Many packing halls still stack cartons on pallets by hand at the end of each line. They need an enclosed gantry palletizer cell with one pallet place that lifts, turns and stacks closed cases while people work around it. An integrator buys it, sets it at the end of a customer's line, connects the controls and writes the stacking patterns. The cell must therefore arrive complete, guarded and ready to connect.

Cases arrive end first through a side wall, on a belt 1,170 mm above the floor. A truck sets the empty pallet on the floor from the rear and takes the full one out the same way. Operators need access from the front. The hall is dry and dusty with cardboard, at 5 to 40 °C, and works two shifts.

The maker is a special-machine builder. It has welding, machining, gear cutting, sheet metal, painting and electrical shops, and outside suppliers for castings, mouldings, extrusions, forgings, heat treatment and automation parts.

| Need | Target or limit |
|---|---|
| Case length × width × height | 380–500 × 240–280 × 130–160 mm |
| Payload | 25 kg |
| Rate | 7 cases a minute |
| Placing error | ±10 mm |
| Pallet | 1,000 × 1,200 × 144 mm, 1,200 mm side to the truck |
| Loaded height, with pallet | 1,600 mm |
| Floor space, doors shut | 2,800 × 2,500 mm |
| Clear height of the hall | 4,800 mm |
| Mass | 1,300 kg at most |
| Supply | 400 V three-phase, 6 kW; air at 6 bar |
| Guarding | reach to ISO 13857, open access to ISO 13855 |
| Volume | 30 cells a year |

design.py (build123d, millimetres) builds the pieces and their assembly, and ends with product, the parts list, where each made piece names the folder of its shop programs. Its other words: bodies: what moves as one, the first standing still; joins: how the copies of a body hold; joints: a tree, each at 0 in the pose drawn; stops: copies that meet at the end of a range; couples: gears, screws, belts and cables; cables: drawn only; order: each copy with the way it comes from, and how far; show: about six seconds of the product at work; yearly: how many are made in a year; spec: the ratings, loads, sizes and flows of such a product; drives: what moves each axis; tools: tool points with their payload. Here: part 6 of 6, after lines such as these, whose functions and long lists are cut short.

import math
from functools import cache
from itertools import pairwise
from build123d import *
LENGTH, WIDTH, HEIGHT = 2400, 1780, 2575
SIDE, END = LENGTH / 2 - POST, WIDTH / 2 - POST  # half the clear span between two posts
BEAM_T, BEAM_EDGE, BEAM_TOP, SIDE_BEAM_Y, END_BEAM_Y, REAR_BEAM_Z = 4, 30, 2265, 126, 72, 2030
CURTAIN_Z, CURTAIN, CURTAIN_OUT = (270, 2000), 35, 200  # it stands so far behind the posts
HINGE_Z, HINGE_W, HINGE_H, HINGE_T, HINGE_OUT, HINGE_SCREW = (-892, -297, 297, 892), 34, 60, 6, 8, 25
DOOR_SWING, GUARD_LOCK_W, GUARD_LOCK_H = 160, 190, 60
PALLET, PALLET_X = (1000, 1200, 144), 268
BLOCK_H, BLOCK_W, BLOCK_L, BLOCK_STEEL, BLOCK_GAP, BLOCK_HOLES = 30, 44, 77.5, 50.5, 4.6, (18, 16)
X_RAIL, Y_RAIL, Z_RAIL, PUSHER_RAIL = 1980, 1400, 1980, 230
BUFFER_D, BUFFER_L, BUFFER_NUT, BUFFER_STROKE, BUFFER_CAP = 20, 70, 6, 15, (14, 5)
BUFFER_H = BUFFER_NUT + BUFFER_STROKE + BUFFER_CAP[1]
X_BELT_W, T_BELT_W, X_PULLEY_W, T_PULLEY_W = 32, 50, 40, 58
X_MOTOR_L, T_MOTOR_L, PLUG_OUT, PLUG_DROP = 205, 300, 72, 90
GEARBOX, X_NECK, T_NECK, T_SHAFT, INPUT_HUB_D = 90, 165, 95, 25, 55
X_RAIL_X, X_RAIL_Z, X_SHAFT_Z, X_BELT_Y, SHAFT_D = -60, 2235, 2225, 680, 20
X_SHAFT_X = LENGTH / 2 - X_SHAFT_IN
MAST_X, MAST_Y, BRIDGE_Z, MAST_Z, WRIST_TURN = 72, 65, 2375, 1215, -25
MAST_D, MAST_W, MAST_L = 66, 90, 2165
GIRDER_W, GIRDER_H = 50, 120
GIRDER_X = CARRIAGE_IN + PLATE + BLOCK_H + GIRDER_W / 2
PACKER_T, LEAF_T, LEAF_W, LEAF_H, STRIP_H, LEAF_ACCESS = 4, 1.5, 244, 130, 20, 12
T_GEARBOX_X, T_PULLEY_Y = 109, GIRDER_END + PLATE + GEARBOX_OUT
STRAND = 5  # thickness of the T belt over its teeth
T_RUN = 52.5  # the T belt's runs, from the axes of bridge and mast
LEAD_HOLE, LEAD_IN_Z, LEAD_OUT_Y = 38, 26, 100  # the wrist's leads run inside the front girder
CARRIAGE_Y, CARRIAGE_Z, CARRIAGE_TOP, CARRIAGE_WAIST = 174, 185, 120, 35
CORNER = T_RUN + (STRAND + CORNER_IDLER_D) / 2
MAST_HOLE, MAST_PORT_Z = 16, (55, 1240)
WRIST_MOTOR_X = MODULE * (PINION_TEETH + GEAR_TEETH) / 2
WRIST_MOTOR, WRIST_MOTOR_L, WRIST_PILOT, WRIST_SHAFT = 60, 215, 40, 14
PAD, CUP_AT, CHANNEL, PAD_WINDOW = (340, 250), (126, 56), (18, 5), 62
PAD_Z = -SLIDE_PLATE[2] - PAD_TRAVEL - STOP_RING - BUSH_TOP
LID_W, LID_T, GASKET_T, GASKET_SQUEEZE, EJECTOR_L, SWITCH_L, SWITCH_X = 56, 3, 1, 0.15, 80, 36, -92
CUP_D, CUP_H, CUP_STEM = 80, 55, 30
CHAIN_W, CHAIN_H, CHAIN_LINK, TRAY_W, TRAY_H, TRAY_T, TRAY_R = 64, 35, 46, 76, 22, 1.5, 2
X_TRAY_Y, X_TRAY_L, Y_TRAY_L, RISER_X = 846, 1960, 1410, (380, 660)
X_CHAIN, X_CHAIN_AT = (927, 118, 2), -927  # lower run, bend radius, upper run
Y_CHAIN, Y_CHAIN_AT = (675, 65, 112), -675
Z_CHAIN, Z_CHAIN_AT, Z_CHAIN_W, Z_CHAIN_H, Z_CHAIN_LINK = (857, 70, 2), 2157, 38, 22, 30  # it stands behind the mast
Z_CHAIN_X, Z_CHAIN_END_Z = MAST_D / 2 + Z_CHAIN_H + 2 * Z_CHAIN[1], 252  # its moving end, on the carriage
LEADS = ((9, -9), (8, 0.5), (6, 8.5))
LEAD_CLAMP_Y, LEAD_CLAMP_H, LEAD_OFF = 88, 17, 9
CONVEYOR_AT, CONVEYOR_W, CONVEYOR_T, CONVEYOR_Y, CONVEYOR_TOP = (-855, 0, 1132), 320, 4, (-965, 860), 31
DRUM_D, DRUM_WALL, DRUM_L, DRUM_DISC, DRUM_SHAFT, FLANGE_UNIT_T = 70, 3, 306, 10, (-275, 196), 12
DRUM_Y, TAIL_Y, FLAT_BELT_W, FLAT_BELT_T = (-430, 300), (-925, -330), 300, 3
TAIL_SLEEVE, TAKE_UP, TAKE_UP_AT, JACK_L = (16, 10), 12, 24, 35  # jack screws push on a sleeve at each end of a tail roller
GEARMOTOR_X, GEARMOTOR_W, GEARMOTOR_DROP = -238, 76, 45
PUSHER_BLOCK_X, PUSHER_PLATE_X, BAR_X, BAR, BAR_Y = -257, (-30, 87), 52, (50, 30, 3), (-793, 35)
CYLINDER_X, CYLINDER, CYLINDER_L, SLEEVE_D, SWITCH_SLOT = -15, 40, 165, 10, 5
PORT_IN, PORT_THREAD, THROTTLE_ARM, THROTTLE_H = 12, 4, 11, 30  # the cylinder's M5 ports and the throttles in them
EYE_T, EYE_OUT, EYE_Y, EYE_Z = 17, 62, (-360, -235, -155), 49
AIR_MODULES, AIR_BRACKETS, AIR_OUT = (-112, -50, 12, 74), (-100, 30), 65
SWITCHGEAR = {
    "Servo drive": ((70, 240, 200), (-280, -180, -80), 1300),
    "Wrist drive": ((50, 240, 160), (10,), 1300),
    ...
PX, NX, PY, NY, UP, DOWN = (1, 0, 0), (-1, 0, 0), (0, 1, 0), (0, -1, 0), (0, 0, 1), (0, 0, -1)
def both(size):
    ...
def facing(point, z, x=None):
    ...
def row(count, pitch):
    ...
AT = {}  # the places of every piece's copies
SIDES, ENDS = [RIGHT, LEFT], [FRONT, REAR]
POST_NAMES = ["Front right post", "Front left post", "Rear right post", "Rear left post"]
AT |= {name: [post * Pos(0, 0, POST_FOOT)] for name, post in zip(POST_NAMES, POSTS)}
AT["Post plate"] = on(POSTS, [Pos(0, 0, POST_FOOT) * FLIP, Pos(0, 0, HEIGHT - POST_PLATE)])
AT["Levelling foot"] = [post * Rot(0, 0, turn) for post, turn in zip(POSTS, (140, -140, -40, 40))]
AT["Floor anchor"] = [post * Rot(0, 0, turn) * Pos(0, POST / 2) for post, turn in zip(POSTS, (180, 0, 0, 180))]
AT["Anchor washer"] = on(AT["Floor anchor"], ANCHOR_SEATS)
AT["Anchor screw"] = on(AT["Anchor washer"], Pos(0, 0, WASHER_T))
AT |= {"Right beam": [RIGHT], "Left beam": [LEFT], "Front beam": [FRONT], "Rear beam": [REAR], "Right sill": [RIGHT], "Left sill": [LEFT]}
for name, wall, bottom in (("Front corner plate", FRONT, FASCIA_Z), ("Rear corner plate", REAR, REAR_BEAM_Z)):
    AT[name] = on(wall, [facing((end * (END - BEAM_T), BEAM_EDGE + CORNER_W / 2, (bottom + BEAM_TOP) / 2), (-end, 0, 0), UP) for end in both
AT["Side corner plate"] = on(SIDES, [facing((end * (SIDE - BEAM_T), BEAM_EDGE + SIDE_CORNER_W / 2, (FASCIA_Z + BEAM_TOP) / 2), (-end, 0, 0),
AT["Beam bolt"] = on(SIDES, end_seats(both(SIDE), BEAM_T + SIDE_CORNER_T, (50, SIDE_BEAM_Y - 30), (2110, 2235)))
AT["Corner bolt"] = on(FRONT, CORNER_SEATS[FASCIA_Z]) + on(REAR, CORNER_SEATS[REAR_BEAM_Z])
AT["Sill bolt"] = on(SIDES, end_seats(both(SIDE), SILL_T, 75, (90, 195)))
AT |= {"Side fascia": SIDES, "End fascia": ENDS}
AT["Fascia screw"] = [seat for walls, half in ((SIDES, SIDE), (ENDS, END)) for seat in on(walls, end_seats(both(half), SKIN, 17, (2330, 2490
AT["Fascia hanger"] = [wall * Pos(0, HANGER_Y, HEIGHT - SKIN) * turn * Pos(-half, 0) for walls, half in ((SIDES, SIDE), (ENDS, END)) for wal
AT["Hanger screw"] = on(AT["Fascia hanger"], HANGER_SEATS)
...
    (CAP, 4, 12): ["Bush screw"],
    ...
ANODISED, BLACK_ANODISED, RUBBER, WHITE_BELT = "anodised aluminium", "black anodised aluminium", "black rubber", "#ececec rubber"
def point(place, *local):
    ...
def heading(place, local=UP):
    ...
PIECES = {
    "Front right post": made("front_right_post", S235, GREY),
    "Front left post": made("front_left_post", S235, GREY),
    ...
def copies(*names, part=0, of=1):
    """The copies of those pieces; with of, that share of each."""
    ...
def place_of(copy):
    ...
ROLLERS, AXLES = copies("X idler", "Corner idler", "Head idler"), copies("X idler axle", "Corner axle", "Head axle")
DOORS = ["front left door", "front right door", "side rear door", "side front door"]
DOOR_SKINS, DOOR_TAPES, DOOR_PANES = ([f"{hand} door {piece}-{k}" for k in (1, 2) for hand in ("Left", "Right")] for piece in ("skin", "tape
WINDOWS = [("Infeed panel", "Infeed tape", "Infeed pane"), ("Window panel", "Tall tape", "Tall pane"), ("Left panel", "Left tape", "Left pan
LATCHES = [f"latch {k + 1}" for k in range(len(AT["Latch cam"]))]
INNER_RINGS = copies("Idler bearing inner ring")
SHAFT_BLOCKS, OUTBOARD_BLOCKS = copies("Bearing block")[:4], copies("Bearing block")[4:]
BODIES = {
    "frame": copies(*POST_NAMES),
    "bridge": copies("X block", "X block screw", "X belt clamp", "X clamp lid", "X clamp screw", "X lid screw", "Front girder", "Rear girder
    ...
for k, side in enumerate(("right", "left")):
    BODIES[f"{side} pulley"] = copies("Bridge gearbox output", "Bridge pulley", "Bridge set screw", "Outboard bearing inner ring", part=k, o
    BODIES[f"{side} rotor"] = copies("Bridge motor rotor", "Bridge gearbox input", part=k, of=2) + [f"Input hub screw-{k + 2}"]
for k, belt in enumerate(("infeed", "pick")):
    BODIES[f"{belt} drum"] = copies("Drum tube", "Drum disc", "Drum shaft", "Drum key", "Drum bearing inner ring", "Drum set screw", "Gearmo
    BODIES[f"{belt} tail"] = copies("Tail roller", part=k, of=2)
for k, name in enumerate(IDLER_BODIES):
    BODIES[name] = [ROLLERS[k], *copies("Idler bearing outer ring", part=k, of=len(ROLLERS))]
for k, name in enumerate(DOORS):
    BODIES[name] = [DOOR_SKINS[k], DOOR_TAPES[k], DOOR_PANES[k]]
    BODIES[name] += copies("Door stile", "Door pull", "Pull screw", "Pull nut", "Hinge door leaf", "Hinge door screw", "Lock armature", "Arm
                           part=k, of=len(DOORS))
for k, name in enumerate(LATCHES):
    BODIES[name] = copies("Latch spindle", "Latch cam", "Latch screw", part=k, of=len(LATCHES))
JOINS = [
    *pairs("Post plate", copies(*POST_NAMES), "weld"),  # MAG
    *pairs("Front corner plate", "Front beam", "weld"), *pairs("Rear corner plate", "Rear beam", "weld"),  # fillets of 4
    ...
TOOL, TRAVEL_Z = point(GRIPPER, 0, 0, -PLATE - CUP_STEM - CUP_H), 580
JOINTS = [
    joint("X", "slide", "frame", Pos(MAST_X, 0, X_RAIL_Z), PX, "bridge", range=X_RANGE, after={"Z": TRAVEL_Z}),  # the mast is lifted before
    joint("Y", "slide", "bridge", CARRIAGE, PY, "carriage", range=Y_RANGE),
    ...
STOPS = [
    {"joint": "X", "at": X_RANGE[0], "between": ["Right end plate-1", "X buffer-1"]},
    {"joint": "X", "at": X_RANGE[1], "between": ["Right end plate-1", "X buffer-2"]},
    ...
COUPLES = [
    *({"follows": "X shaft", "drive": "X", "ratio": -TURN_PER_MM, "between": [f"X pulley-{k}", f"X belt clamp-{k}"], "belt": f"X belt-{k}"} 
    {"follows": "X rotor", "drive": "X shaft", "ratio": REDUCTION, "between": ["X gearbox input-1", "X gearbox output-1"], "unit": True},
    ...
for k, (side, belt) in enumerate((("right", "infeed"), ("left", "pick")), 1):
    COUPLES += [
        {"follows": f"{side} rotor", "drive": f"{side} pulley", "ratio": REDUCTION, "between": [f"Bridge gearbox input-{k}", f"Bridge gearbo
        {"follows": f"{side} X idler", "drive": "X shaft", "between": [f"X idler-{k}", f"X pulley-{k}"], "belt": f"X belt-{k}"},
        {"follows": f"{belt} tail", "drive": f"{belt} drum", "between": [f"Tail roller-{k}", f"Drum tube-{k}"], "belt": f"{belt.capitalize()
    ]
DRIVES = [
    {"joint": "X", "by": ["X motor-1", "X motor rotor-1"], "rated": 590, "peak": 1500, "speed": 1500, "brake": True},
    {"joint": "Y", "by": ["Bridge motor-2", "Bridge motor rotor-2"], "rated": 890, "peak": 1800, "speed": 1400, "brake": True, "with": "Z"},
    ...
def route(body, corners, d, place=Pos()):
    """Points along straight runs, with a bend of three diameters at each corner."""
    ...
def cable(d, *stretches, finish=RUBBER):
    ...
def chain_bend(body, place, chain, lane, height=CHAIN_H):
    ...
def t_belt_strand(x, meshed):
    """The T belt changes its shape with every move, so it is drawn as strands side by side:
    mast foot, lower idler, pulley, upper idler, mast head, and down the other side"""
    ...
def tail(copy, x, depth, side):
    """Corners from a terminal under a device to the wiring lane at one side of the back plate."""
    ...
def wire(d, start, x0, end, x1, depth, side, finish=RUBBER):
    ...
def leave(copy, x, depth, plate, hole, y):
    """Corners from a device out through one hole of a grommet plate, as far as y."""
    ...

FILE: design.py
def onward(corners, *moves):
    """Adds corners, each given by the coordinates that change."""
    corners = list(corners)
    for move in moves:
        corners.append([move.get(axis, was) for axis, was in zip("xyz", corners[-1])])
    return corners


def to(**coordinates):
    return coordinates


def motor_lead(side, corners):
    """Through an X chain and up to a bridge motor's plug."""
    y = side * (X_TRAY_Y - 16)
    plug = [((-30, y, UPPER_RUN), PX), ((20, y, UPPER_RUN + 50), UP), ((T_GEARBOX_X - PLUG_OUT, side * T_PULLEY_Y, T_NECK + T_MOTOR_L - PLUG_DROP), UP)]
    return cable(13, route("frame", onward(corners, to(x=150, y=y, z=TRAY_RUN), to(x=20)), 13), chain_bend("frame", AT["X cable chain"][side > 0], X_CHAIN, -16 * side),
                 [["bridge", point(BRIDGE, *at), list(way)] for at, way in plug])


def wrist_lead(lead, corners, x_lane, in_mast, on_gripper=None, finish=RUBBER):
    """Through the right X chain, the front girder and the Y chain, across the carriage, through the Z chain, and down inside the mast."""
    d, lane = lead
    y, x, top, leg = x_lane - X_TRAY_Y, lane - GIRDER_X, Y_TRAY_RUN + 2 * Y_CHAIN[1], Z_CHAIN_X - Z_CHAIN_H / 2
    bridge = onward([(-30, y, UPPER_RUN)], to(x=25), to(y=-T_PULLEY_Y), to(x=x), to(z=LEAD_IN_Z), to(y=LEAD_OUT_Y), to(z=Y_TRAY_RUN + 3), to(y=10, z=Y_TRAY_RUN))
    carriage = onward([(x, -40, top)], to(y=20), to(y=LEAD_CLAMP_Y - lane, z=CARRIAGE_Z + LEAD_OFF), to(x=leg - 20), to(z=130 + lane), to(y=lane),
                      to(x=leg, z=Z_CHAIN_END_Z - 35), to(z=Z_CHAIN_END_Z))
    mast = onward([((MAST_D + Z_CHAIN_H) / 2, lane, Z_CHAIN_AT - 50)], to(z=MAST_PORT_Z[1] - 6), to(x=-15), to(z=300), *in_mast)
    over_the_top = MAST * facing((Z_CHAIN_X, 0, Z_CHAIN_AT), NX, DOWN)
    return cable(d, route("frame", onward(corners, to(z=TRAY_RUN), to(x=150, y=y), to(x=20)), d), chain_bend("frame", AT["X cable chain"][0], X_CHAIN, x_lane),
                 route("bridge", bridge, d, BRIDGE), chain_bend("bridge", AT["Y cable chain"][0], Y_CHAIN, -lane), route("carriage", carriage, d, CARRIAGE),
                 chain_bend("mast", over_the_top, Z_CHAIN, -lane, Z_CHAIN_H), route("mast", mast, d, MAST),
                 route("gripper", on_gripper, d, GRIPPER) if on_gripper else [], finish=finish)


def fixed(d, corners, *moves, finish=RUBBER):
    return cable(d, route("frame", onward(corners, *moves), d), finish=finish)


def door_lead(device, x, depth, target, behind, aside=0):
    """From the back plate, in a slack loop past the hinges, to the back of a control in the door."""
    end = point(place_of(target), aside, aside, -behind)
    start = onward(tail(device, x, depth, -1), to(z=1000), to(y=-1060))
    return cable(5, route("frame", start, 5), route("cabinet door", onward([(320, -1150, 1120)], to(z=end[2]), to(x=end[0]), to(y=end[1])), 5))


WIRING_LANE, RISER_Y, SILL_RUN, UNDER_CONVEYOR, CHEEK_RUN, OVER_LID = 368, -842, 250, 958, -1034, 22
TRAY_RUN, Y_TRAY_RUN = BEAM_TOP + TRAY_T + CHAIN_H / 2, GIRDER_H / 2 + TRAY_T + CHAIN_H / 2
UPPER_RUN = TRAY_RUN + 2 * X_CHAIN[1] - BRIDGE_Z
ROUND_POST = [to(z=TRAY_RUN + 13), to(x=1020), to(y=-735)]  # along the right tray and past the rear right post
BEHIND_CONVEYOR, STOP_EYE = [to(z=SILL_RUN + 10), to(x=-670), to(z=UNDER_CONVEYOR)], point(AT["Photo-eye"][4], 0, -43, 9)
VALVES, AIR = point(AT["Valve terminal"][0], 0, 0, 14), AT["Air unit"][0]
AIR_PLUG, AIR_BRANCH, AIR_DUMPED = point(AIR, AIR_BRACKETS[0], 0, 0), point(AIR, AIR_BRACKETS[1], 0, 0), point(AIR, AIR_MODULES[3], 22, AIR_OUT - 32)
SOLENOID = [point(AIR, AIR_MODULES[3], y, z) for y, z in ((38, 18), (90, 18), (90, AIR_OUT - 26))]
LUGS = [point(place, 0, 16, 3.5) for place in AT["Earth lug"]]
RESET_BACK, CURTAIN_EDGE = point(AT["Reset button"][0], 0, 0, -45), (LENGTH - CURTAIN) / 2 + CURTAIN_OUT
AIR_TUBE, BLUE_WIRE, EARTH_WIRE = "#1c2a44 plastic", "#24479c rubber", "#7fb52a rubber"

# Supply rails
#   400 V three-phase, 16 A: mains gland, terminals, main switch, breakers, two contactors in series, mains filter, drives and inverters
#   24 V, 20 A, of which 10 are drawn: the power supply, fed from the breakers, through the circuit protector, which has a channel and a lead each for
#     PLC and safety controller (4 A each), the three servo drives with their brakes (3 A each), and wrist drive, switch, touch panel, sensors and fan (2 A each)
#   earth: the bar on the terminal row, with a wire each to back plate, frame, shell and door, and a core in every motor cable
#   6 bar: from the air unit's dump valve to the valve terminal and the throttles at both ends of the pusher's cylinder; from the branch ahead of that valve
#     to the ejector, so that a stop doesn't drop the case
# Loads
#   X motor, right and left bridge motor (3 to 4 A, 12 A peak), each with brake and encoder: servo drives 2, 1 and 3, one hybrid cable of 13 each
#   wrist motor and encoder (0.8 A): wrist drive, hybrid cable of 9;  conveyor motors (0.7 A): the inverters, cables of 9
#   vacuum switch, crash sensor and the ejector's valves: PLC, over one lead and the splitter in the switch;  beacon, start and stop button: PLC
# Safety controller
#   in: emergency stop, guard locks, light curtain, and the reset button, without which it never arms again
#   out: safe stop of the four drives (a ramp of 8 m/s2, then torque off and brakes), both contactors, dump valve, the valve terminal's load supply, locks
#   with the PLC, by wire and network: its state one way, the request to unlock the other
#   toward the light curtain the drives keep safe limits: 0.7 m/s beyond x = 500, and no travel beyond x = 670
CABLES = [
    *(t_belt_strand(x, k == 4) for k, x in enumerate(row(T_BELT_W // STRAND, STRAND))),
    motor_lead(-1, onward(leave("Servo drive-1", 0, 60, 0, 1, RISER_Y), to(z=TRAY_RUN))),
    motor_lead(1, onward(leave("Servo drive-3", 0, 60, 0, 12, RISER_Y), *ROUND_POST, to(x=1174), to(y=735), to(x=1020), to(y=830))),
    fixed(13, leave("Servo drive-2", 0, 60, 0, 7, RISER_Y), *ROUND_POST, to(x=1160), to(y=-PLUG_OUT), to(z=2420), to(x=X_SHAFT_X), to(z=X_SHAFT_Z + X_NECK + X_MOTOR_L - PLUG_DROP)),
    wrist_lead(LEADS[0], leave("Wrist drive-1", 0, 70, 0, 3, RISER_Y), 3, [to(x=-8, y=27, z=150), to(z=MAST_PORT_Z[0]), to(x=WRIST_MOTOR_X, y=-50), to(z=WRIST_MOTOR_L - 60)]),
    wrist_lead(LEADS[1], onward([AIR_BRANCH], to(x=720), to(y=VALVES[1]), to(z=1880), to(x=400), to(z=1950), to(y=-850, z=2050)), -8, [to(x=-4, y=2, z=150), to(z=-10)],
               onward([(-4, 0, -PAD_Z)], to(z=OVER_LID), to(x=-60, y=-25), to(x=12 - CUP_AT[0])), AIR_TUBE),
    wrist_lead(LEADS[2], leave("PLC-1", -90, 58, 0, 2, RISER_Y), -18, [to(x=5, y=-2, z=150), to(z=-10)],
               onward([(5, 0, -PAD_Z)], to(z=OVER_LID), to(y=CUP_AT[1]), to(x=SWITCH_X + SWITCH_L / 2))),
    cable(4, route("gripper", [(SWITCH_X, CUP_AT[1] - 12, OVER_LID), (SWITCH_X, 30, OVER_LID), (SWITCH_X, 30, 36)], 4, GRIPPER), route("wrist", [(-75, 30, -6), (-75, 16, -6)], 4, WRIST)),  # crash sensor
    cable(4, route("gripper", onward([(SWITCH_X - SWITCH_L / 2, CUP_AT[1], OVER_LID)], to(x=-CUP_AT[0]), to(y=EJECTOR_L / 2)), 4, GRIPPER)),  # the ejector's valves
    fixed(6, leave("PLC-1", -70, 50, 0, 9, RISER_Y), *ROUND_POST, to(x=1186), to(y=752), to(x=1062), to(z=HEIGHT + 13), to(x=1110, y=800)),  # beacon
    fixed(6, leave("Safety controller-1", -50, 18, 0, 10, -748), to(x=1100), to(z=1930), to(x=CURTAIN_EDGE)),  # light curtain
    fixed(6, leave("Safety controller-1", -38, 26, 0, 11, -735), to(x=1150), to(y=748), to(z=1930), to(x=CURTAIN_EDGE)),
    fixed(5, leave("Safety controller-1", 8, 89, 0, 8, -780), to(z=1900), to(x=1045), to(y=-742), to(x=1280), to(y=RESET_BACK[1]), to(z=RESET_BACK[2]), to(x=RESET_BACK[0])),  # reset
    fixed(6, leave("Safety controller-1", -26, 34, 0, 5, -800), to(z=2070), to(x=-1040), to(y=-740), to(x=-1152), to(y=-GUARD_LOCK_W / 2)),  # guard locks
    fixed(6, leave("Safety controller-1", -14, 42, 0, 6, -725), to(x=1160), to(y=738), to(x=1040), to(y=842), to(z=2062), to(x=SIDE - END + GUARD_LOCK_W / 2)),
    *(fixed(9, leave(f"Inverter-{k + 1}", 0, 70 + 12 * k, 1, k, -770 + 10 * k), to(z=SILL_RUN), to(x=-1058), to(z=UNDER_CONVEYOR - 10 * k), to(y=-690), to(x=CHEEK_RUN, y=-630),
            to(y=y), to(x=x), to(z=z)) for k, (x, y, z) in enumerate(point(place, 0, 125, -GEARMOTOR_DROP - 92) for place in AT["Conveyor motor"])),
    *(fixed(5, leave("Terminal row-1", -250 + 12 * k, 10 + 6 * k, 1, 2 + k, -750 + 7 * k), to(z=SILL_RUN), to(x=CHEEK_RUN), to(z=UNDER_CONVEYOR + 22 - 7 * k), to(y=y + 20),
            to(z=z - 30), to(x=x), to(z=z), to(y=y)) for k, (x, y, z) in enumerate(point(place, 0, -43, 9) for place in AT["Photo-eye"][:3])),
    fixed(5, leave("Terminal row-1", -214, 28, 1, 5, -728), to(z=SILL_RUN), to(x=-330), to(z=120), to(y=0), to(x=point(AT["Photo-eye"][3], 0, 0, EYE_T)[0])),  # pallet sensor
    fixed(5, leave("Terminal row-1", -170, 34, 1, 7, -750), *BEHIND_CONVEYOR, to(y=STOP_EYE[1]), to(z=STOP_EYE[2]), to(x=STOP_EYE[0])),  # case at the stop
    *(fixed(3, leave("Terminal row-1", -160 + 10 * k, 20 + 5 * k, 1, 8 + k, -743 + 7 * k), *BEHIND_CONVEYOR, to(y=y - 20 + 8 * k), to(z=z), to(x=x), to(y=y))
      for k, (x, y, z) in enumerate(point(place, 0, -SWITCH_SLOT / 2, 3) for place in AT["Cylinder switch"])),
    fixed(6, leave("Terminal row-1", -200, 36, 1, 13, -850), to(z=VALVES[2] - 10), to(x=VALVES[0] - 20)),  # valve terminal: signals, and load supply
    fixed(5, leave("Safety controller-1", -56, 50, 1, 12, -850), to(z=VALVES[2] + 10), to(x=VALVES[0] - 20)),
    fixed(5, leave("Terminal row-1", -188, 16, 1, 10, -860), to(z=AIR_PLUG[2]), to(y=AIR_PLUG[1]), to(x=AIR_PLUG[0])),  # pressure switch
    fixed(5, onward(leave("Safety controller-1", -44, 58, 1, 11, -860), to(z=SOLENOID[0][2]), to(y=SOLENOID[0][1])) + SOLENOID),  # dump valve
    fixed(10, [AIR_DUMPED], to(x=VALVES[0] + 40), to(y=VALVES[1]), to(z=VALVES[2] - 40), finish=AIR_TUBE),
    *(fixed(6, [(VALVES[0] - 30 + 20 * k, VALVES[1], VALVES[2] - 40)], to(z=SILL_RUN), to(y=-715 + 8 * k), to(x=-688 + 8 * k), to(z=UNDER_CONVEYOR), to(y=570 - 10 * k),
            to(z=z), to(x=x), to(y=y), finish=AIR_TUBE)
      for k, (x, y, z) in enumerate(point(place, THROTTLE_ARM, 0, THROTTLE_H) for place in AT["Cylinder throttle"])),
    # inside the cabinet
    fixed(13, [(1010, -980, 8)], to(z=620), to(x=970, y=-945, z=720), to(z=790)),  # mains
    fixed(9, tail("Terminal row-1", 230, 36, -1), to(y=-1049), to(z=1528), to(x=249)),  # to the main switch and back
    fixed(9, tail("Circuit breakers-1", -50, 50, -1), to(y=-1061), to(z=1528), to(x=249)),
    wire(9, "Circuit breakers-1", 50, "Contactor-1", -12, 40, 1), wire(9, "Contactor-1", 10, "Contactor-2", 0, 55, 1), wire(9, "Contactor-2", 14, "Mains filter-1", 15, 66, 1),
    *(wire(9, "Mains filter-1", -15, drive, 15, 14 + 12 * k, 1) for k, drive in enumerate(copies("Servo drive", "Wrist drive"))),
    *(wire(6, "Mains filter-1", 0, inverter, 20, 20 + 10 * k, 1) for k, inverter in enumerate(copies("Inverter"))),
    *(wire(6, f"Servo drive-{k}", -5, f"Servo drive-{k + 1}", -25, 110, 1) for k in (1, 2)),  # one DC link, so that all three brake on the resistor
    wire(6, "Servo drive-3", -15, "Braking resistor-1", 0, 50, 1), wire(6, "Circuit breakers-1", 20, "Power supply-1", 25, 42, 1),
    wire(6, "Power supply-1", -20, "Circuit protector-1", -24, 60, 1, BLUE_WIRE),
    *(wire(4, "Circuit protector-1", -16 + 5 * k, load, 15 if k < 4 else 5, 8 + 5 * k, 1, BLUE_WIRE)
      for k, load in enumerate(copies("PLC", "Safety controller", "Network switch", "Terminal row", "Servo drive", "Wrist drive"))),
    *(wire(4, "Safety controller-1", 28 + 5 * k, load, -20, 74 + 0.5 * k, 1, BLUE_WIRE) for k, load in enumerate(copies("Contactor", "Servo drive", "Wrist drive"))),
    *(wire(5, "Network switch-1", -18 + 5 * k, load, -10, 56 + k, 1, "#9a9da2 rubber") for k, load in enumerate(copies("PLC", "Safety controller", "Servo drive", "Wrist drive", "Inverter"))),
    wire(8, "PLC-1", 60, "Terminal row-1", -100, 12, -1, BLUE_WIRE), wire(6, "Safety controller-1", -60, "PLC-1", 95, 68, -1, BLUE_WIRE),
    fixed(4, tail("Terminal row-1", -180, 42, -1), to(y=-970), to(z=700), to(x=315), finish=BLUE_WIRE),  # fan
    # from the earth bar to back plate, frame, shell and door
    fixed(4, tail("Terminal row-1", 200, 4.5, 1)[:1], to(z=LUGS[0][2]), finish=EARTH_WIRE),
    fixed(4, leave("Terminal row-1", 170, 44, 1, 6, LUGS[1][1]), to(x=LUGS[1][0]), to(z=LUGS[1][2]), finish=EARTH_WIRE),
    fixed(4, tail("Terminal row-1", 275, 42, 1)[:2], to(x=LUGS[2][0], y=LUGS[2][1]), to(z=LUGS[2][2]), finish=EARTH_WIRE),
    cable(4, route("frame", onward(tail("Terminal row-1", 185, 24, -1), to(z=950), to(y=-1060)), 4),
          route("cabinet door", onward([(LUGS[3][0], -1150, 880)], to(y=LUGS[3][1]), to(z=LUGS[3][2])), 4), finish=EARTH_WIRE),
    door_lead("Network switch-1", 20, 30, "Touch panel-1", 50), door_lead("Circuit protector-1", 24, 50, "Touch panel-1", 50, -40),
    door_lead("Safety controller-1", 0, 82, "Emergency stop body-1", 48),
    *(door_lead("PLC-1", -40 + 12 * k, 64 + 5 * k, button, 45) for k, button in enumerate(copies("Push button")[:2])),
]

# ---------------------------------------------------------------- order of assembly


def put(what, way=UP, travel=100):
    """Steps that bring each copy in along a direction of its own."""
    steps = {}
    for copy in copies(what) if isinstance(what, str) else what:
        steps.setdefault(tuple(heading(place_of(copy), way)), []).append(copy)
    return [{"put": names, "from": list(direction), "travel": travel} for direction, names in steps.items()]


def wall_screws(inward, *names, travel=None):
    """Screws inside a wall's pans: they come in square to the wall, then along their axis."""
    steps = {}
    for copy in copies(*names):
        place = place_of(copy)
        wall = min(SIDES + ENDS, key=lambda wall: (wall.inverse() * place).position.Y)
        along = travel or SCREWS[copy.rpartition("-")[0]][2] + 2
        steps.setdefault((tuple(heading(place, (0, 0, along))), tuple(heading(wall, (0, inward, 0)))), []).append(copy)
    return [{"put": names, "path": [list(move) for move in path]} for path, names in steps.items()]


def unit(parts, way=UP, travel=100):
    """The parts of one bought unit, along a direction of the first."""
    return [{"put": parts, "from": heading(place_of(parts[0]), way), "travel": travel}]


def units(count, *names, way=UP, travel=100):
    return [step for k in range(count) for step in unit(copies(*names, part=k, of=count), way, travel)]


def screw(*names, part=0, of=1):
    return [step for name in names for step in put(copies(name, part=part, of=of), UP, SCREWS[name][2] + 2 if name in SCREWS else 12)]


def group(name, steps, way, travel):
    return [{"group": name, "steps": steps}, {"put": [f"@{name}"], "from": list(way), "travel": travel}]


def first(*names):
    return [{"put": list(names)}]


def fitted(copy, way=UP):
    """A piece, and then its captive nuts."""
    return first(copy) + put([nut for nut, host in HOST.items() if host == copy], way, 20)


def put_fitted(names, way, travel):
    return [step for copy in copies(*names) for step in group(f"{copy.lower()} with nuts", fitted(copy), heading(place_of(copy), way), travel)]


def chain_bracket_steps(k):
    bracket = copies("X chain bracket", "Y chain bracket")[k]
    return group(f"chain bracket {k + 1}", first(bracket) + screw("Chain end", "Chain end screw", "Chain end nut", part=k, of=3), UP, 100)


def buffer_steps(axis, part=0, of=1):
    return put(copies(f"{axis} buffer", part=part, of=of), UP, BUFFER_L) + put(copies(f"{axis} buffer nut", part=part, of=of), UP, BUFFER_H + 2)


def earth_steps(k):
    return screw("Earth lock washer", "Earth lug", part=k, of=4) + put([copies("Earth screw", "Earth nut")[k]], UP, 14)


def slide_on(axis, order, way, travel):
    """The blocks are slid onto their rails from one end."""
    return [step for k in order for step in [{"put": copies(f"{axis} block", part=k, of=len(AT[f"{axis} block"])), "from": list(way), "travel": travel}]]


def idler_steps(k, spacers):
    rings = [copies("Idler bearing inner ring", "Idler bearing outer ring", part=2 * k + end, of=len(INNER_RINGS)) for end in (0, 1)]
    return first(ROLLERS[k]) + put([AXLES[k]], UP, 130) + unit(rings[0]) + unit(rings[1]) + put(spacers)


def x_drive_steps(k):
    def share(*names):
        return copies(*names, part=k, of=2)

    shaft = first(*share("Half shaft")) + put(share("X key"), PX) + put(share("X pulley")) + put(share("X set screw"), UP, 50) + put(share("Pulley spacer"), UP, 600)
    for end in (2 * k, 2 * k + 1):
        shaft += unit(copies("Shaft bearing inner ring", "Shaft bearing outer ring", part=end, of=4), UP, 600) + put([f"Bearing block-{end + 1}"], UP, 600)
    return unit(share("Coupling spider", "Coupling hub")) + group(f"half shaft {k + 1}", shaft, heading(AT["Half shaft"][k]), 100)


def gearbox_steps(k, parts):
    return first(*parts) + put([f"Gearbox plate-{k + 1}"], NY) + screw("Gearbox screw", part=k, of=3)


ORDER = []
for k, post in enumerate(copies(*POST_NAMES)):
    ORDER += group(f"post {k + 1}", fitted(post, DOWN) + put(copies("Post plate", part=k, of=4)) + put([f"Levelling foot-{k + 1}"], DOWN), UP, 300)
ORDER += put_fitted(["Right sill", "Left sill"], NY, 200)
for k, (side, wall) in enumerate(zip(("Right", "Left"), SIDES)):
    plates = [{"put": copies("Side corner plate", part=k, of=2), "from": heading(wall, NY), "travel": 100}]
    ORDER += group(f"{side.lower()} beam", fitted(f"{side} beam-1") + plates, heading(wall, NY), 200)
for end, wall in zip(("Front", "Rear"), ENDS):
    ORDER += group(f"{end.lower()} beam", fitted(f"{end} beam-1") + [{"put": copies(f"{end} corner plate"), "from": heading(wall, NY), "travel": 50}], heading(wall, NY), 200)
ORDER += wall_screws(-200, "Sill bolt", "Beam bolt", "Corner bolt")
ORDER += put("Floor anchor", PY) + screw("Anchor washer", "Anchor screw") + earth_steps(1) + put(copies("Rail carrier", "Drive carrier"), UP, 500) + screw("Carrier screw")
ORDER += put("X rail") + screw("X rail screw")
for k, place in enumerate(AT["X block"]):
    ORDER += slide_on("X", [k], PX, X_RAIL / 2 + BLOCK_L / 2 + 3 - place.position.X)

x_drive = gearbox_steps(0, copies("X gearbox", "X gearbox input", "X gearbox output")) + x_drive_steps(0) + x_drive_steps(1) + put("Coupling screw")
ORDER += group("X drive", x_drive, UP, 500) + screw("X gearbox plate screw") + screw("Bearing block screw") + units(1, "X motor", "X motor rotor")
ORDER += screw("Motor screw", of=3) + put(["Input hub screw-1"])
for k in range(2):
    ORDER += group(f"X idler {k + 1}", idler_steps(k, copies("Short spacer", part=k, of=3)) + put(copies("Tension cheek", part=k, of=2)), UP, 500)
ORDER += screw("Tension cheek screw", "Tension screw") + put("X stop") + screw("X stop screw") + buffer_steps("X")

bridge = []
for k, (girder, plate) in enumerate((("Front girder-1", "Front carriage plate-1"), ("Rear girder-1", "Rear carriage plate-1"))):
    half = first(girder) + put([f"Y rail-{k + 1}"]) + screw("Y rail screw", part=k, of=2) + slide_on("Y", (2 * k, 2 * k + 1), PY, 900)
    half += put([plate], DOWN) + screw("Y block screw", part=k, of=2)
    if k == 0:
        bridge += half + put("Carriage tie")
        for j in range(4):
            bridge += group(f"corner idler {j + 1}", idler_steps(2 + j, copies("Long spacer", part=j, of=4)), PX, 150)
    else:
        bridge += group("rear girder", half, PX, 200)
bridge += screw("Carriage screw") + put("Right end plate", NY) + put("Left end plate", PY) + screw("Girder screw")
bridge += put("X belt clamp", NY) + screw("X clamp screw") + put(["Leaf strip-1"]) + put("Bridge leaf") + put(["Leaf strip-2"]) + screw("Strip screw")
bridge += [{"put": copies("Bridge gusset", "Large face plate", "Small face plate"), "from": list(NX), "travel": 50}] + screw("Gusset screw") + put("Girder flag") + screw("Flag screw")
for k, side in enumerate(both(1)):
    drive = gearbox_steps(k + 1, copies("Bridge gearbox", "Bridge gearbox input", "Bridge gearbox output", part=k, of=2))
    bridge += group(f"bridge gearbox {k + 1}", drive, (0, side, 0), 150) + put(copies("Gearbox plate screw", part=k, of=2), UP, 150)
    bridge += unit(copies("Bridge motor", "Bridge motor rotor", part=k, of=2)) + screw("Motor screw", part=k + 1, of=3) + put([f"Input hub screw-{k + 2}"])
bridge += put("Bridge pulley") + put("Bridge set screw", UP, 50)
for k, housing in enumerate(OUTBOARD_BLOCKS):
    bridge += unit(copies("Outboard bearing inner ring", "Outboard bearing outer ring", part=k, of=2), UP, 30) + put([housing], UP, 30)
bridge += screw("Outboard block screw") + buffer_steps("Y") + chain_bracket_steps(0) + chain_bracket_steps(1) + screw("X bracket screw")
bridge += screw("Lead grommet", of=2) + put("Y tray") + screw("Y tray screw")
ORDER += put("X tray", UP, 400) + screw("X tray screw") + put("X cable chain", UP, 400) + screw("X chain screw")
# The bridge is lowered beside its blocks and brought between them with 2 mm of room on each side.
ORDER += [{"group": "bridge", "steps": bridge}, {"put": ["@bridge"], "path": [[0, -PACKER_T / 2, 0], [-350, 0, 0], [0, 0, 700]]}]
ORDER += put("Rail packer", NX, 300) + put("X block washer", UP, 150) + put(copies("X block screw", "Leaf screw"), UP, 150)

mast = first("Mast-1") + put("Z rail") + screw("Z rail screw") + slide_on("Z", range(4), UP, 1300)
mast += put("Head cheek") + put(["Mast stop-1"]) + screw("Mast stop screw", of=2) + group("head idler", idler_steps(6, copies("Short spacer", part=2, of=3)), PX, 150)
mast += put("Rear head cheek") + screw("Head axle screw") + screw("Mast cheek screw", of=2)
mast += buffer_steps("Z", 0, 2) + put(["Lead grommet-3"]) + put("Z cable chain") + screw("Z chain screw")
ORDER += group("mast", mast, UP, 1600) + put("Z block screw", UP, 200) + chain_bracket_steps(2) + put("Z cable bracket")
ORDER += screw("Carriage bracket screw", of=2) + [{"put": copies("Carriage bracket screw", part=1, of=2), "path": [[0, 0, 20], [0, 250, 0], [0, 0, 200]]}]
ORDER += put("Y cable chain", UP, 300) + screw("Y chain screw")
ORDER += put("Z chain end", NX, 150) + put("Z chain end screw", UP, 60) + screw("Z chain end nut") + put("Lead clamp") + screw("Lead clamp screw")

gripper = first("Vacuum plate-1") + put("Guide bush", DOWN) + screw("Bush screw") + put("Channel gasket") + put("Channel lid") + screw("Channel screw")
gripper += put(copies("Ejector", "Vacuum switch")) + screw("Ejector screw") + put("Guide rod") + put("Stop ring") + put("Slide plate") + screw("Guide rod screw")
gripper += screw("Rod washer", "Rod end screw") + units(8, "Cup fitting", "Suction cup", way=DOWN)
gripper += put("Centring ring") + put("Cable liner") + put("Crash sensor", UP, 20) + screw("Crash sensor screw")
wrist = first("Foot plate-1") + put("Foot cheek", PY) + screw("Foot plate screw") + units(1, "Wrist bearing outer ring", "Wrist bearing inner ring", way=DOWN) + screw("Wrist bearing screw")
ORDER += group("mast foot", wrist, DOWN, 200) + screw("Mast cheek screw", part=1, of=2) + put(["Mast stop-2"]) + screw("Mast stop screw", part=1, of=2) + buffer_steps("Z", 1, 2)
ORDER += put(["Lead grommet-4"], UP, 20) + units(1, "Wrist motor", "Wrist motor shaft") + screw("Wrist motor screw") + put("Wrist pinion", DOWN) + screw("Pinion set screw")
ORDER += put("Wrist gear", DOWN) + screw("Gear screw") + put("Flange dowel", DOWN) + group("gripper", gripper, DOWN, 150) + screw("Flange screw")
for k in range(2):  # the T belt is threaded round its idlers and pulleys before its slack ends are clamped
    anchor = first(f"Belt grip-{k + 1}") + put([f"T belt end-{k + 1}"]) + put([f"Belt anchor-{k + 1}"]) + screw("Grip screw", "Draw screw", part=k, of=2)
    anchor += put(copies("Draw nut", part=k, of=2), UP, 40) + put(copies("Draw lock nut", part=k, of=2), DOWN, 25)
    ORDER += group(f"belt anchor {k + 1}", anchor, UP, 100)
ORDER += put("Head cap") + screw("Head cap screw") + [{"put": [belt], "in_place": "threaded"} for belt in copies("X belt")] + put("X clamp lid", DOWN) + screw("X lid screw")

conveyor, rear_cheek = (first(cheek) + screw("Drum bearing bolt", part=k, of=4) + screw("Drum bearing bolt", part=k + 2, of=4)
                        for k, cheek in enumerate(copies("Front conveyor cheek", "Rear conveyor cheek")))
for k in range(2):
    drum = first(f"Drum shaft-{k + 1}") + put([f"Drum tube-{k + 1}"], UP, 400) + put(copies("Drum disc", part=k, of=2), UP, 200)
    conveyor += group(f"drum {k + 1}", drum, PX, 200)
conveyor += put_fitted(["Infeed bed", "Pick bed", "Pusher bed"], UP, 100) + units(2, "Tail roller", "Tail spindle") + put(copies("Infeed belt", "Pick belt"), UP, 400)
conveyor += group("rear cheek", rear_cheek, PX, 100) + screw("Bed screw", "Tail sleeve", "Tail screw") + units(4, "Drum bearing housing", "Drum bearing inner ring", travel=125)
for k, place in enumerate(AT["Tail sleeve"]):
    jack = first(f"Jack screw-{k + 1}") + put([f"Jack nut-{k + 1}"], DOWN, JACK_L) + put([f"Take-up block-{k + 1}"], NX, JACK_L)
    conveyor += group(f"take-up {k + 1}", jack, heading(place), 40)
conveyor += screw("Take-up screw") + put(["Side guide-1"], DOWN) + put(["Side guide-2"]) + screw("Side guide screw")
conveyor += put("Drum bearing nut", UP, 30) + screw("Drum set screw") + put("Sensor bracket", NX) + screw("Sensor bracket screw")
conveyor += put(copies("Photo-eye")[:3]) + put(copies("Photo-eye screw")[:6]) + put("Drum key", PX, 30) + put("Gearmotor standoff")
conveyor += units(2, "Gearmotor hollow shaft", "Conveyor gearbox", "Conveyor motor", way=DOWN, travel=200) + screw("Gearmotor screw", "Gearmotor nut")
pusher = first("Pusher base-1") + put("Pusher rail") + screw("Pusher rail screw") + slide_on("Pusher", range(2), NX, 150) + put("Pusher plate") + screw("Pusher block screw")
pusher += put(copies("Cylinder bracket", "Case stop")) + screw("Pusher bracket screw") + put(["Photo-eye-5"], UP, 30) + screw("Photo-eye screw", part=4, of=5)
pusher += units(1, "Pusher cylinder", "Pusher rod", "Cylinder switch", way=PX, travel=200) + screw("Cylinder screw", "Cylinder throttle")
conveyor += group("pusher", pusher, UP, 200) + screw("Pusher base screw") + put("Pusher bar") + put("Bar sleeve") + put("Pusher cover") + screw("Pusher bar screw")
ORDER += [{"group": "conveyor", "steps": conveyor}, {"put": ["@conveyor"], "path": [[150, 0, 0], [0, -2000, 0]]}]  # it waits on trestles for its bearers

ORDER += put(copies("Side fascia", "End fascia"), NY) + wall_screws(300, "Fascia screw") + [{"put": ["Sign plate-1"], "path": [[0, -40, 0], [0, 0, 400]]}]
ORDER += [{"put": copies("Fascia hanger", part=k, of=4), "from": heading(wall, PY), "travel": 200} for k, wall in enumerate(SIDES + ENDS)] + wall_screws(300, "Hanger screw")
for panel, tape, pane in WINDOWS:
    ORDER += group(panel.lower(), fitted(f"{panel}-1") + put(tape, PY) + put(pane, PY), heading(AT[panel][0], NY), 200)
ORDER += wall_screws(200, "Panel screw") + screw("Seam screw", "Seam nut") + put_fitted(["Right bearer", "Left bearer"], PY, 200)
ORDER += wall_screws(200, "Bearer post bolt", "Bearer bolt") + screw("Bearer nut", "Conveyor bolt") + put_fitted(["Pallet guide"], UP, 200) + screw("Guide screw")
ORDER += put("Pallet stop", UP, 200) + screw("Pallet stop screw") + put(["Photo-eye-4"]) + screw("Photo-eye screw", part=3, of=5)

cabinet = first("Cabinet shell-1") + put(copies("Cabinet floor", "Cabinet roof"), DOWN) + units(3, "Cabinet hinge pin", "Cabinet hinge eye", way=NX) + screw("Back plate stud")
cabinet += group("plinth", first("Plinth-1") + put("Plinth lid", DOWN) + put("Plinth handle") + screw("Handle screw", "Plinth grommet")
                 + units(1, "Air unit", "Air unit knob", "Air unit solenoid", "Air unit switch") + screw("Air unit screw"), DOWN, 100)
cabinet += screw("Earth stud", of=2) + earth_steps(2) + screw("Plinth bolt", "Plinth nut") + put("Mains gland") + screw("Gland nut") + put(copies("Cable grommet plate", "Valve terminal"))
cabinet += units(1, "Isolator", "Isolator plate", "Isolator knob") + screw("Wall screw")
ORDER += group("cabinet", cabinet, NY, 300) + screw("Cabinet washer", "Cabinet post bolt", "Cabinet bolt", "Cabinet nut")
switchgear = fitted("Back plate-1") + earth_steps(0)
ORDER += group("switchgear", switchgear + put(copies(*SWITCHGEAR)) + screw("Switchgear screw"), NY, 400) + put("Back plate washer", UP, 20) + put("Back plate nut", UP, 20)
ORDER += put(copies("Filter fan", "Outlet filter")) + wall_screws(-400, "Filter screw", travel=90)
door = first("Cabinet door-1") + screw("Earth stud", part=1, of=2) + earth_steps(3) + put("Door frame upright", PY) + put("Door frame rail", PY)
door += units(1, "Touch panel", "Touch panel glass") + screw("Touch panel screw") + units(1, "Emergency stop body", "Emergency stop head")
for k, lens in enumerate(copies("Start lens", "Stop lens")):
    door += unit([f"Push button-{k + 1}", lens])
door += units(len(LATCHES), "Latch housing", "Latch spindle") + put("Panel nut", UP, 60) + put("Latch cam", DOWN) + screw("Latch screw")
ORDER += group("cabinet door", door, NY, 200)
ORDER += [{"put": ["Door seal-1"], "in_place": "wound"}]  # laid round the open door from its roll, once the hinges are welded

ORDER += put("Guard lock", NY, 200) + wall_screws(-200, "Guard lock screw") + put_fitted(["Right curtain wing", "Left curtain wing"], PX, 200)
ORDER += [{"put": copies("Wing screw", part=k, of=2), "path": [[12, 0, 0], [0, side * 200, 0]]} for k, side in enumerate(both(1))]
ORDER += put("Curtain roof", UP, 300) + screw("Roof screw", "Wing grommet") + unit(["Reset button-1", "Reset lens-1"]) + put("Reset nut", UP, 60)
ORDER += units(2, "Light curtain", "Light curtain window", way=PY) + screw("Curtain screw")
ORDER += units(1, "Beacon base", "Beacon green lens", "Beacon amber lens", "Beacon red lens")
for k, name in enumerate(DOORS):
    hinge_stile, pull_stile = copies("Door stile", part=k, of=4)
    leaf = first(pull_stile) + screw("Pull nut", "Armature nut", part=k, of=4) + put([DOOR_SKINS[k]], NY) + put([hinge_stile], PY)
    leaf += put([DOOR_TAPES[k]], PY) + put([DOOR_PANES[k]], PY) + put([f"Door pull-{k + 1}"], PX) + screw("Pull screw", "Lock armature", "Armature screw", part=k, of=4)
    for j in range(len(HINGE_Z)):
        leaf += unit(copies("Hinge door leaf", "Hinge frame leaf", part=len(HINGE_Z) * k + j, of=len(AT["Hinge door leaf"])), NY)
    ORDER += group(name, leaf + put(copies("Hinge door screw", part=k, of=4), UP, 50), heading(LEAVES[k], NY), 200)
ORDER += screw("Hinge post screw") + put("Pallet", PX, 1600)

# ---------------------------------------------------------------- the cell at work

CASE = (400, 260, 170)  # it is squared against fence and stop, turned, and set on a corner of the pallet
PICK = {"X": CONVEYOR_AT[0] + (CONVEYOR_W - CASE[1]) / 2 - CONVEYOR_T - MAST_X, "Y": round(AT["Case stop"][0].position.Y - CASE[0] / 2 - MAST_Y), "wrist": 90 - WRIST_TURN}
PLACE = {"X": PALLET_X + (PALLET[0] - CASE[0]) / 2 - MAST_X, "Y": (CASE[1] - PALLET[1]) / 2 - MAST_Y, "wrist": -WRIST_TURN}
SHOW = [
    {"move": {"Z": TRAVEL_Z, "infeed drum": 400, "pick drum": 400}, "seconds": 0.8},
    {"move": {**PICK, "pusher": CONVEYOR_W / 2 - CONVEYOR_T - CASE[1] - PUSHER_BLOCK_X - BAR_X - BAR[0] / 2}, "seconds": 1.1},
    {"move": {"Z": CONVEYOR_AT[2] + DRUM_D / 2 + FLAT_BELT_T + CASE[2] - TOOL[2], "pusher": 0}, "seconds": 0.5},
    {"move": {"Z": TRAVEL_Z}, "seconds": 0.5},
    {"move": PLACE, "seconds": 1.5},
    {"move": {"Z": PALLET[2] + CASE[2] - TOOL[2]}, "seconds": 1.6},
    {"move": {"Z": 0}, "seconds": 1.0},
]
# The T belt that runs over each idler for a millimetre of Y and of Z, and the radius at which it runs
BELT_RUNS = {"lower right idler": (0, 1, CORNER - T_RUN), "upper right idler": (-2, 1, CORNER - T_RUN), "lower left idler": (0, -1, CORNER - T_RUN),
             "upper left idler": (-2, -1, CORNER - T_RUN), "head idler": (2, 0, T_RUN)}
reached = {"Y": 0, "Z": 0}
for step in SHOW:
    reached |= step["move"]
    step["move"] = step["move"] | {name: round(math.degrees((y * reached["Y"] + z * reached["Z"]) / r)) for name, (y, z, r) in BELT_RUNS.items()}

product = {
    "name": "Enclosed gantry palletizer robot cell",
    "yearly": 30,
    "pieces": PIECES,
    "bodies": BODIES,
    "joins": JOINS,
    "joints": JOINTS,
    "stops": STOPS,
    "couples": COUPLES,
    "drives": DRIVES,
    "tools": [{"on": "Vacuum plate-1", "at": TOOL, "payload_kg": 25}],
    "cables": CABLES,
    "order": ORDER,
    "show": SHOW,
    "spec": {
        "grams": 1140000, "volts": 400, "watts": 6000,
        # The ejector draws air from the cups: the 0.6 bar lie below the room's pressure, not above it
        "flows": [{"of": "air", "bar": 0.6, "in": point(AT["Cup fitting"][-1], 0, 0, -CUP_STEM), "out": point(AT["Ejector"][0], 0, 0, 10), "bore": 4}],
    },
}
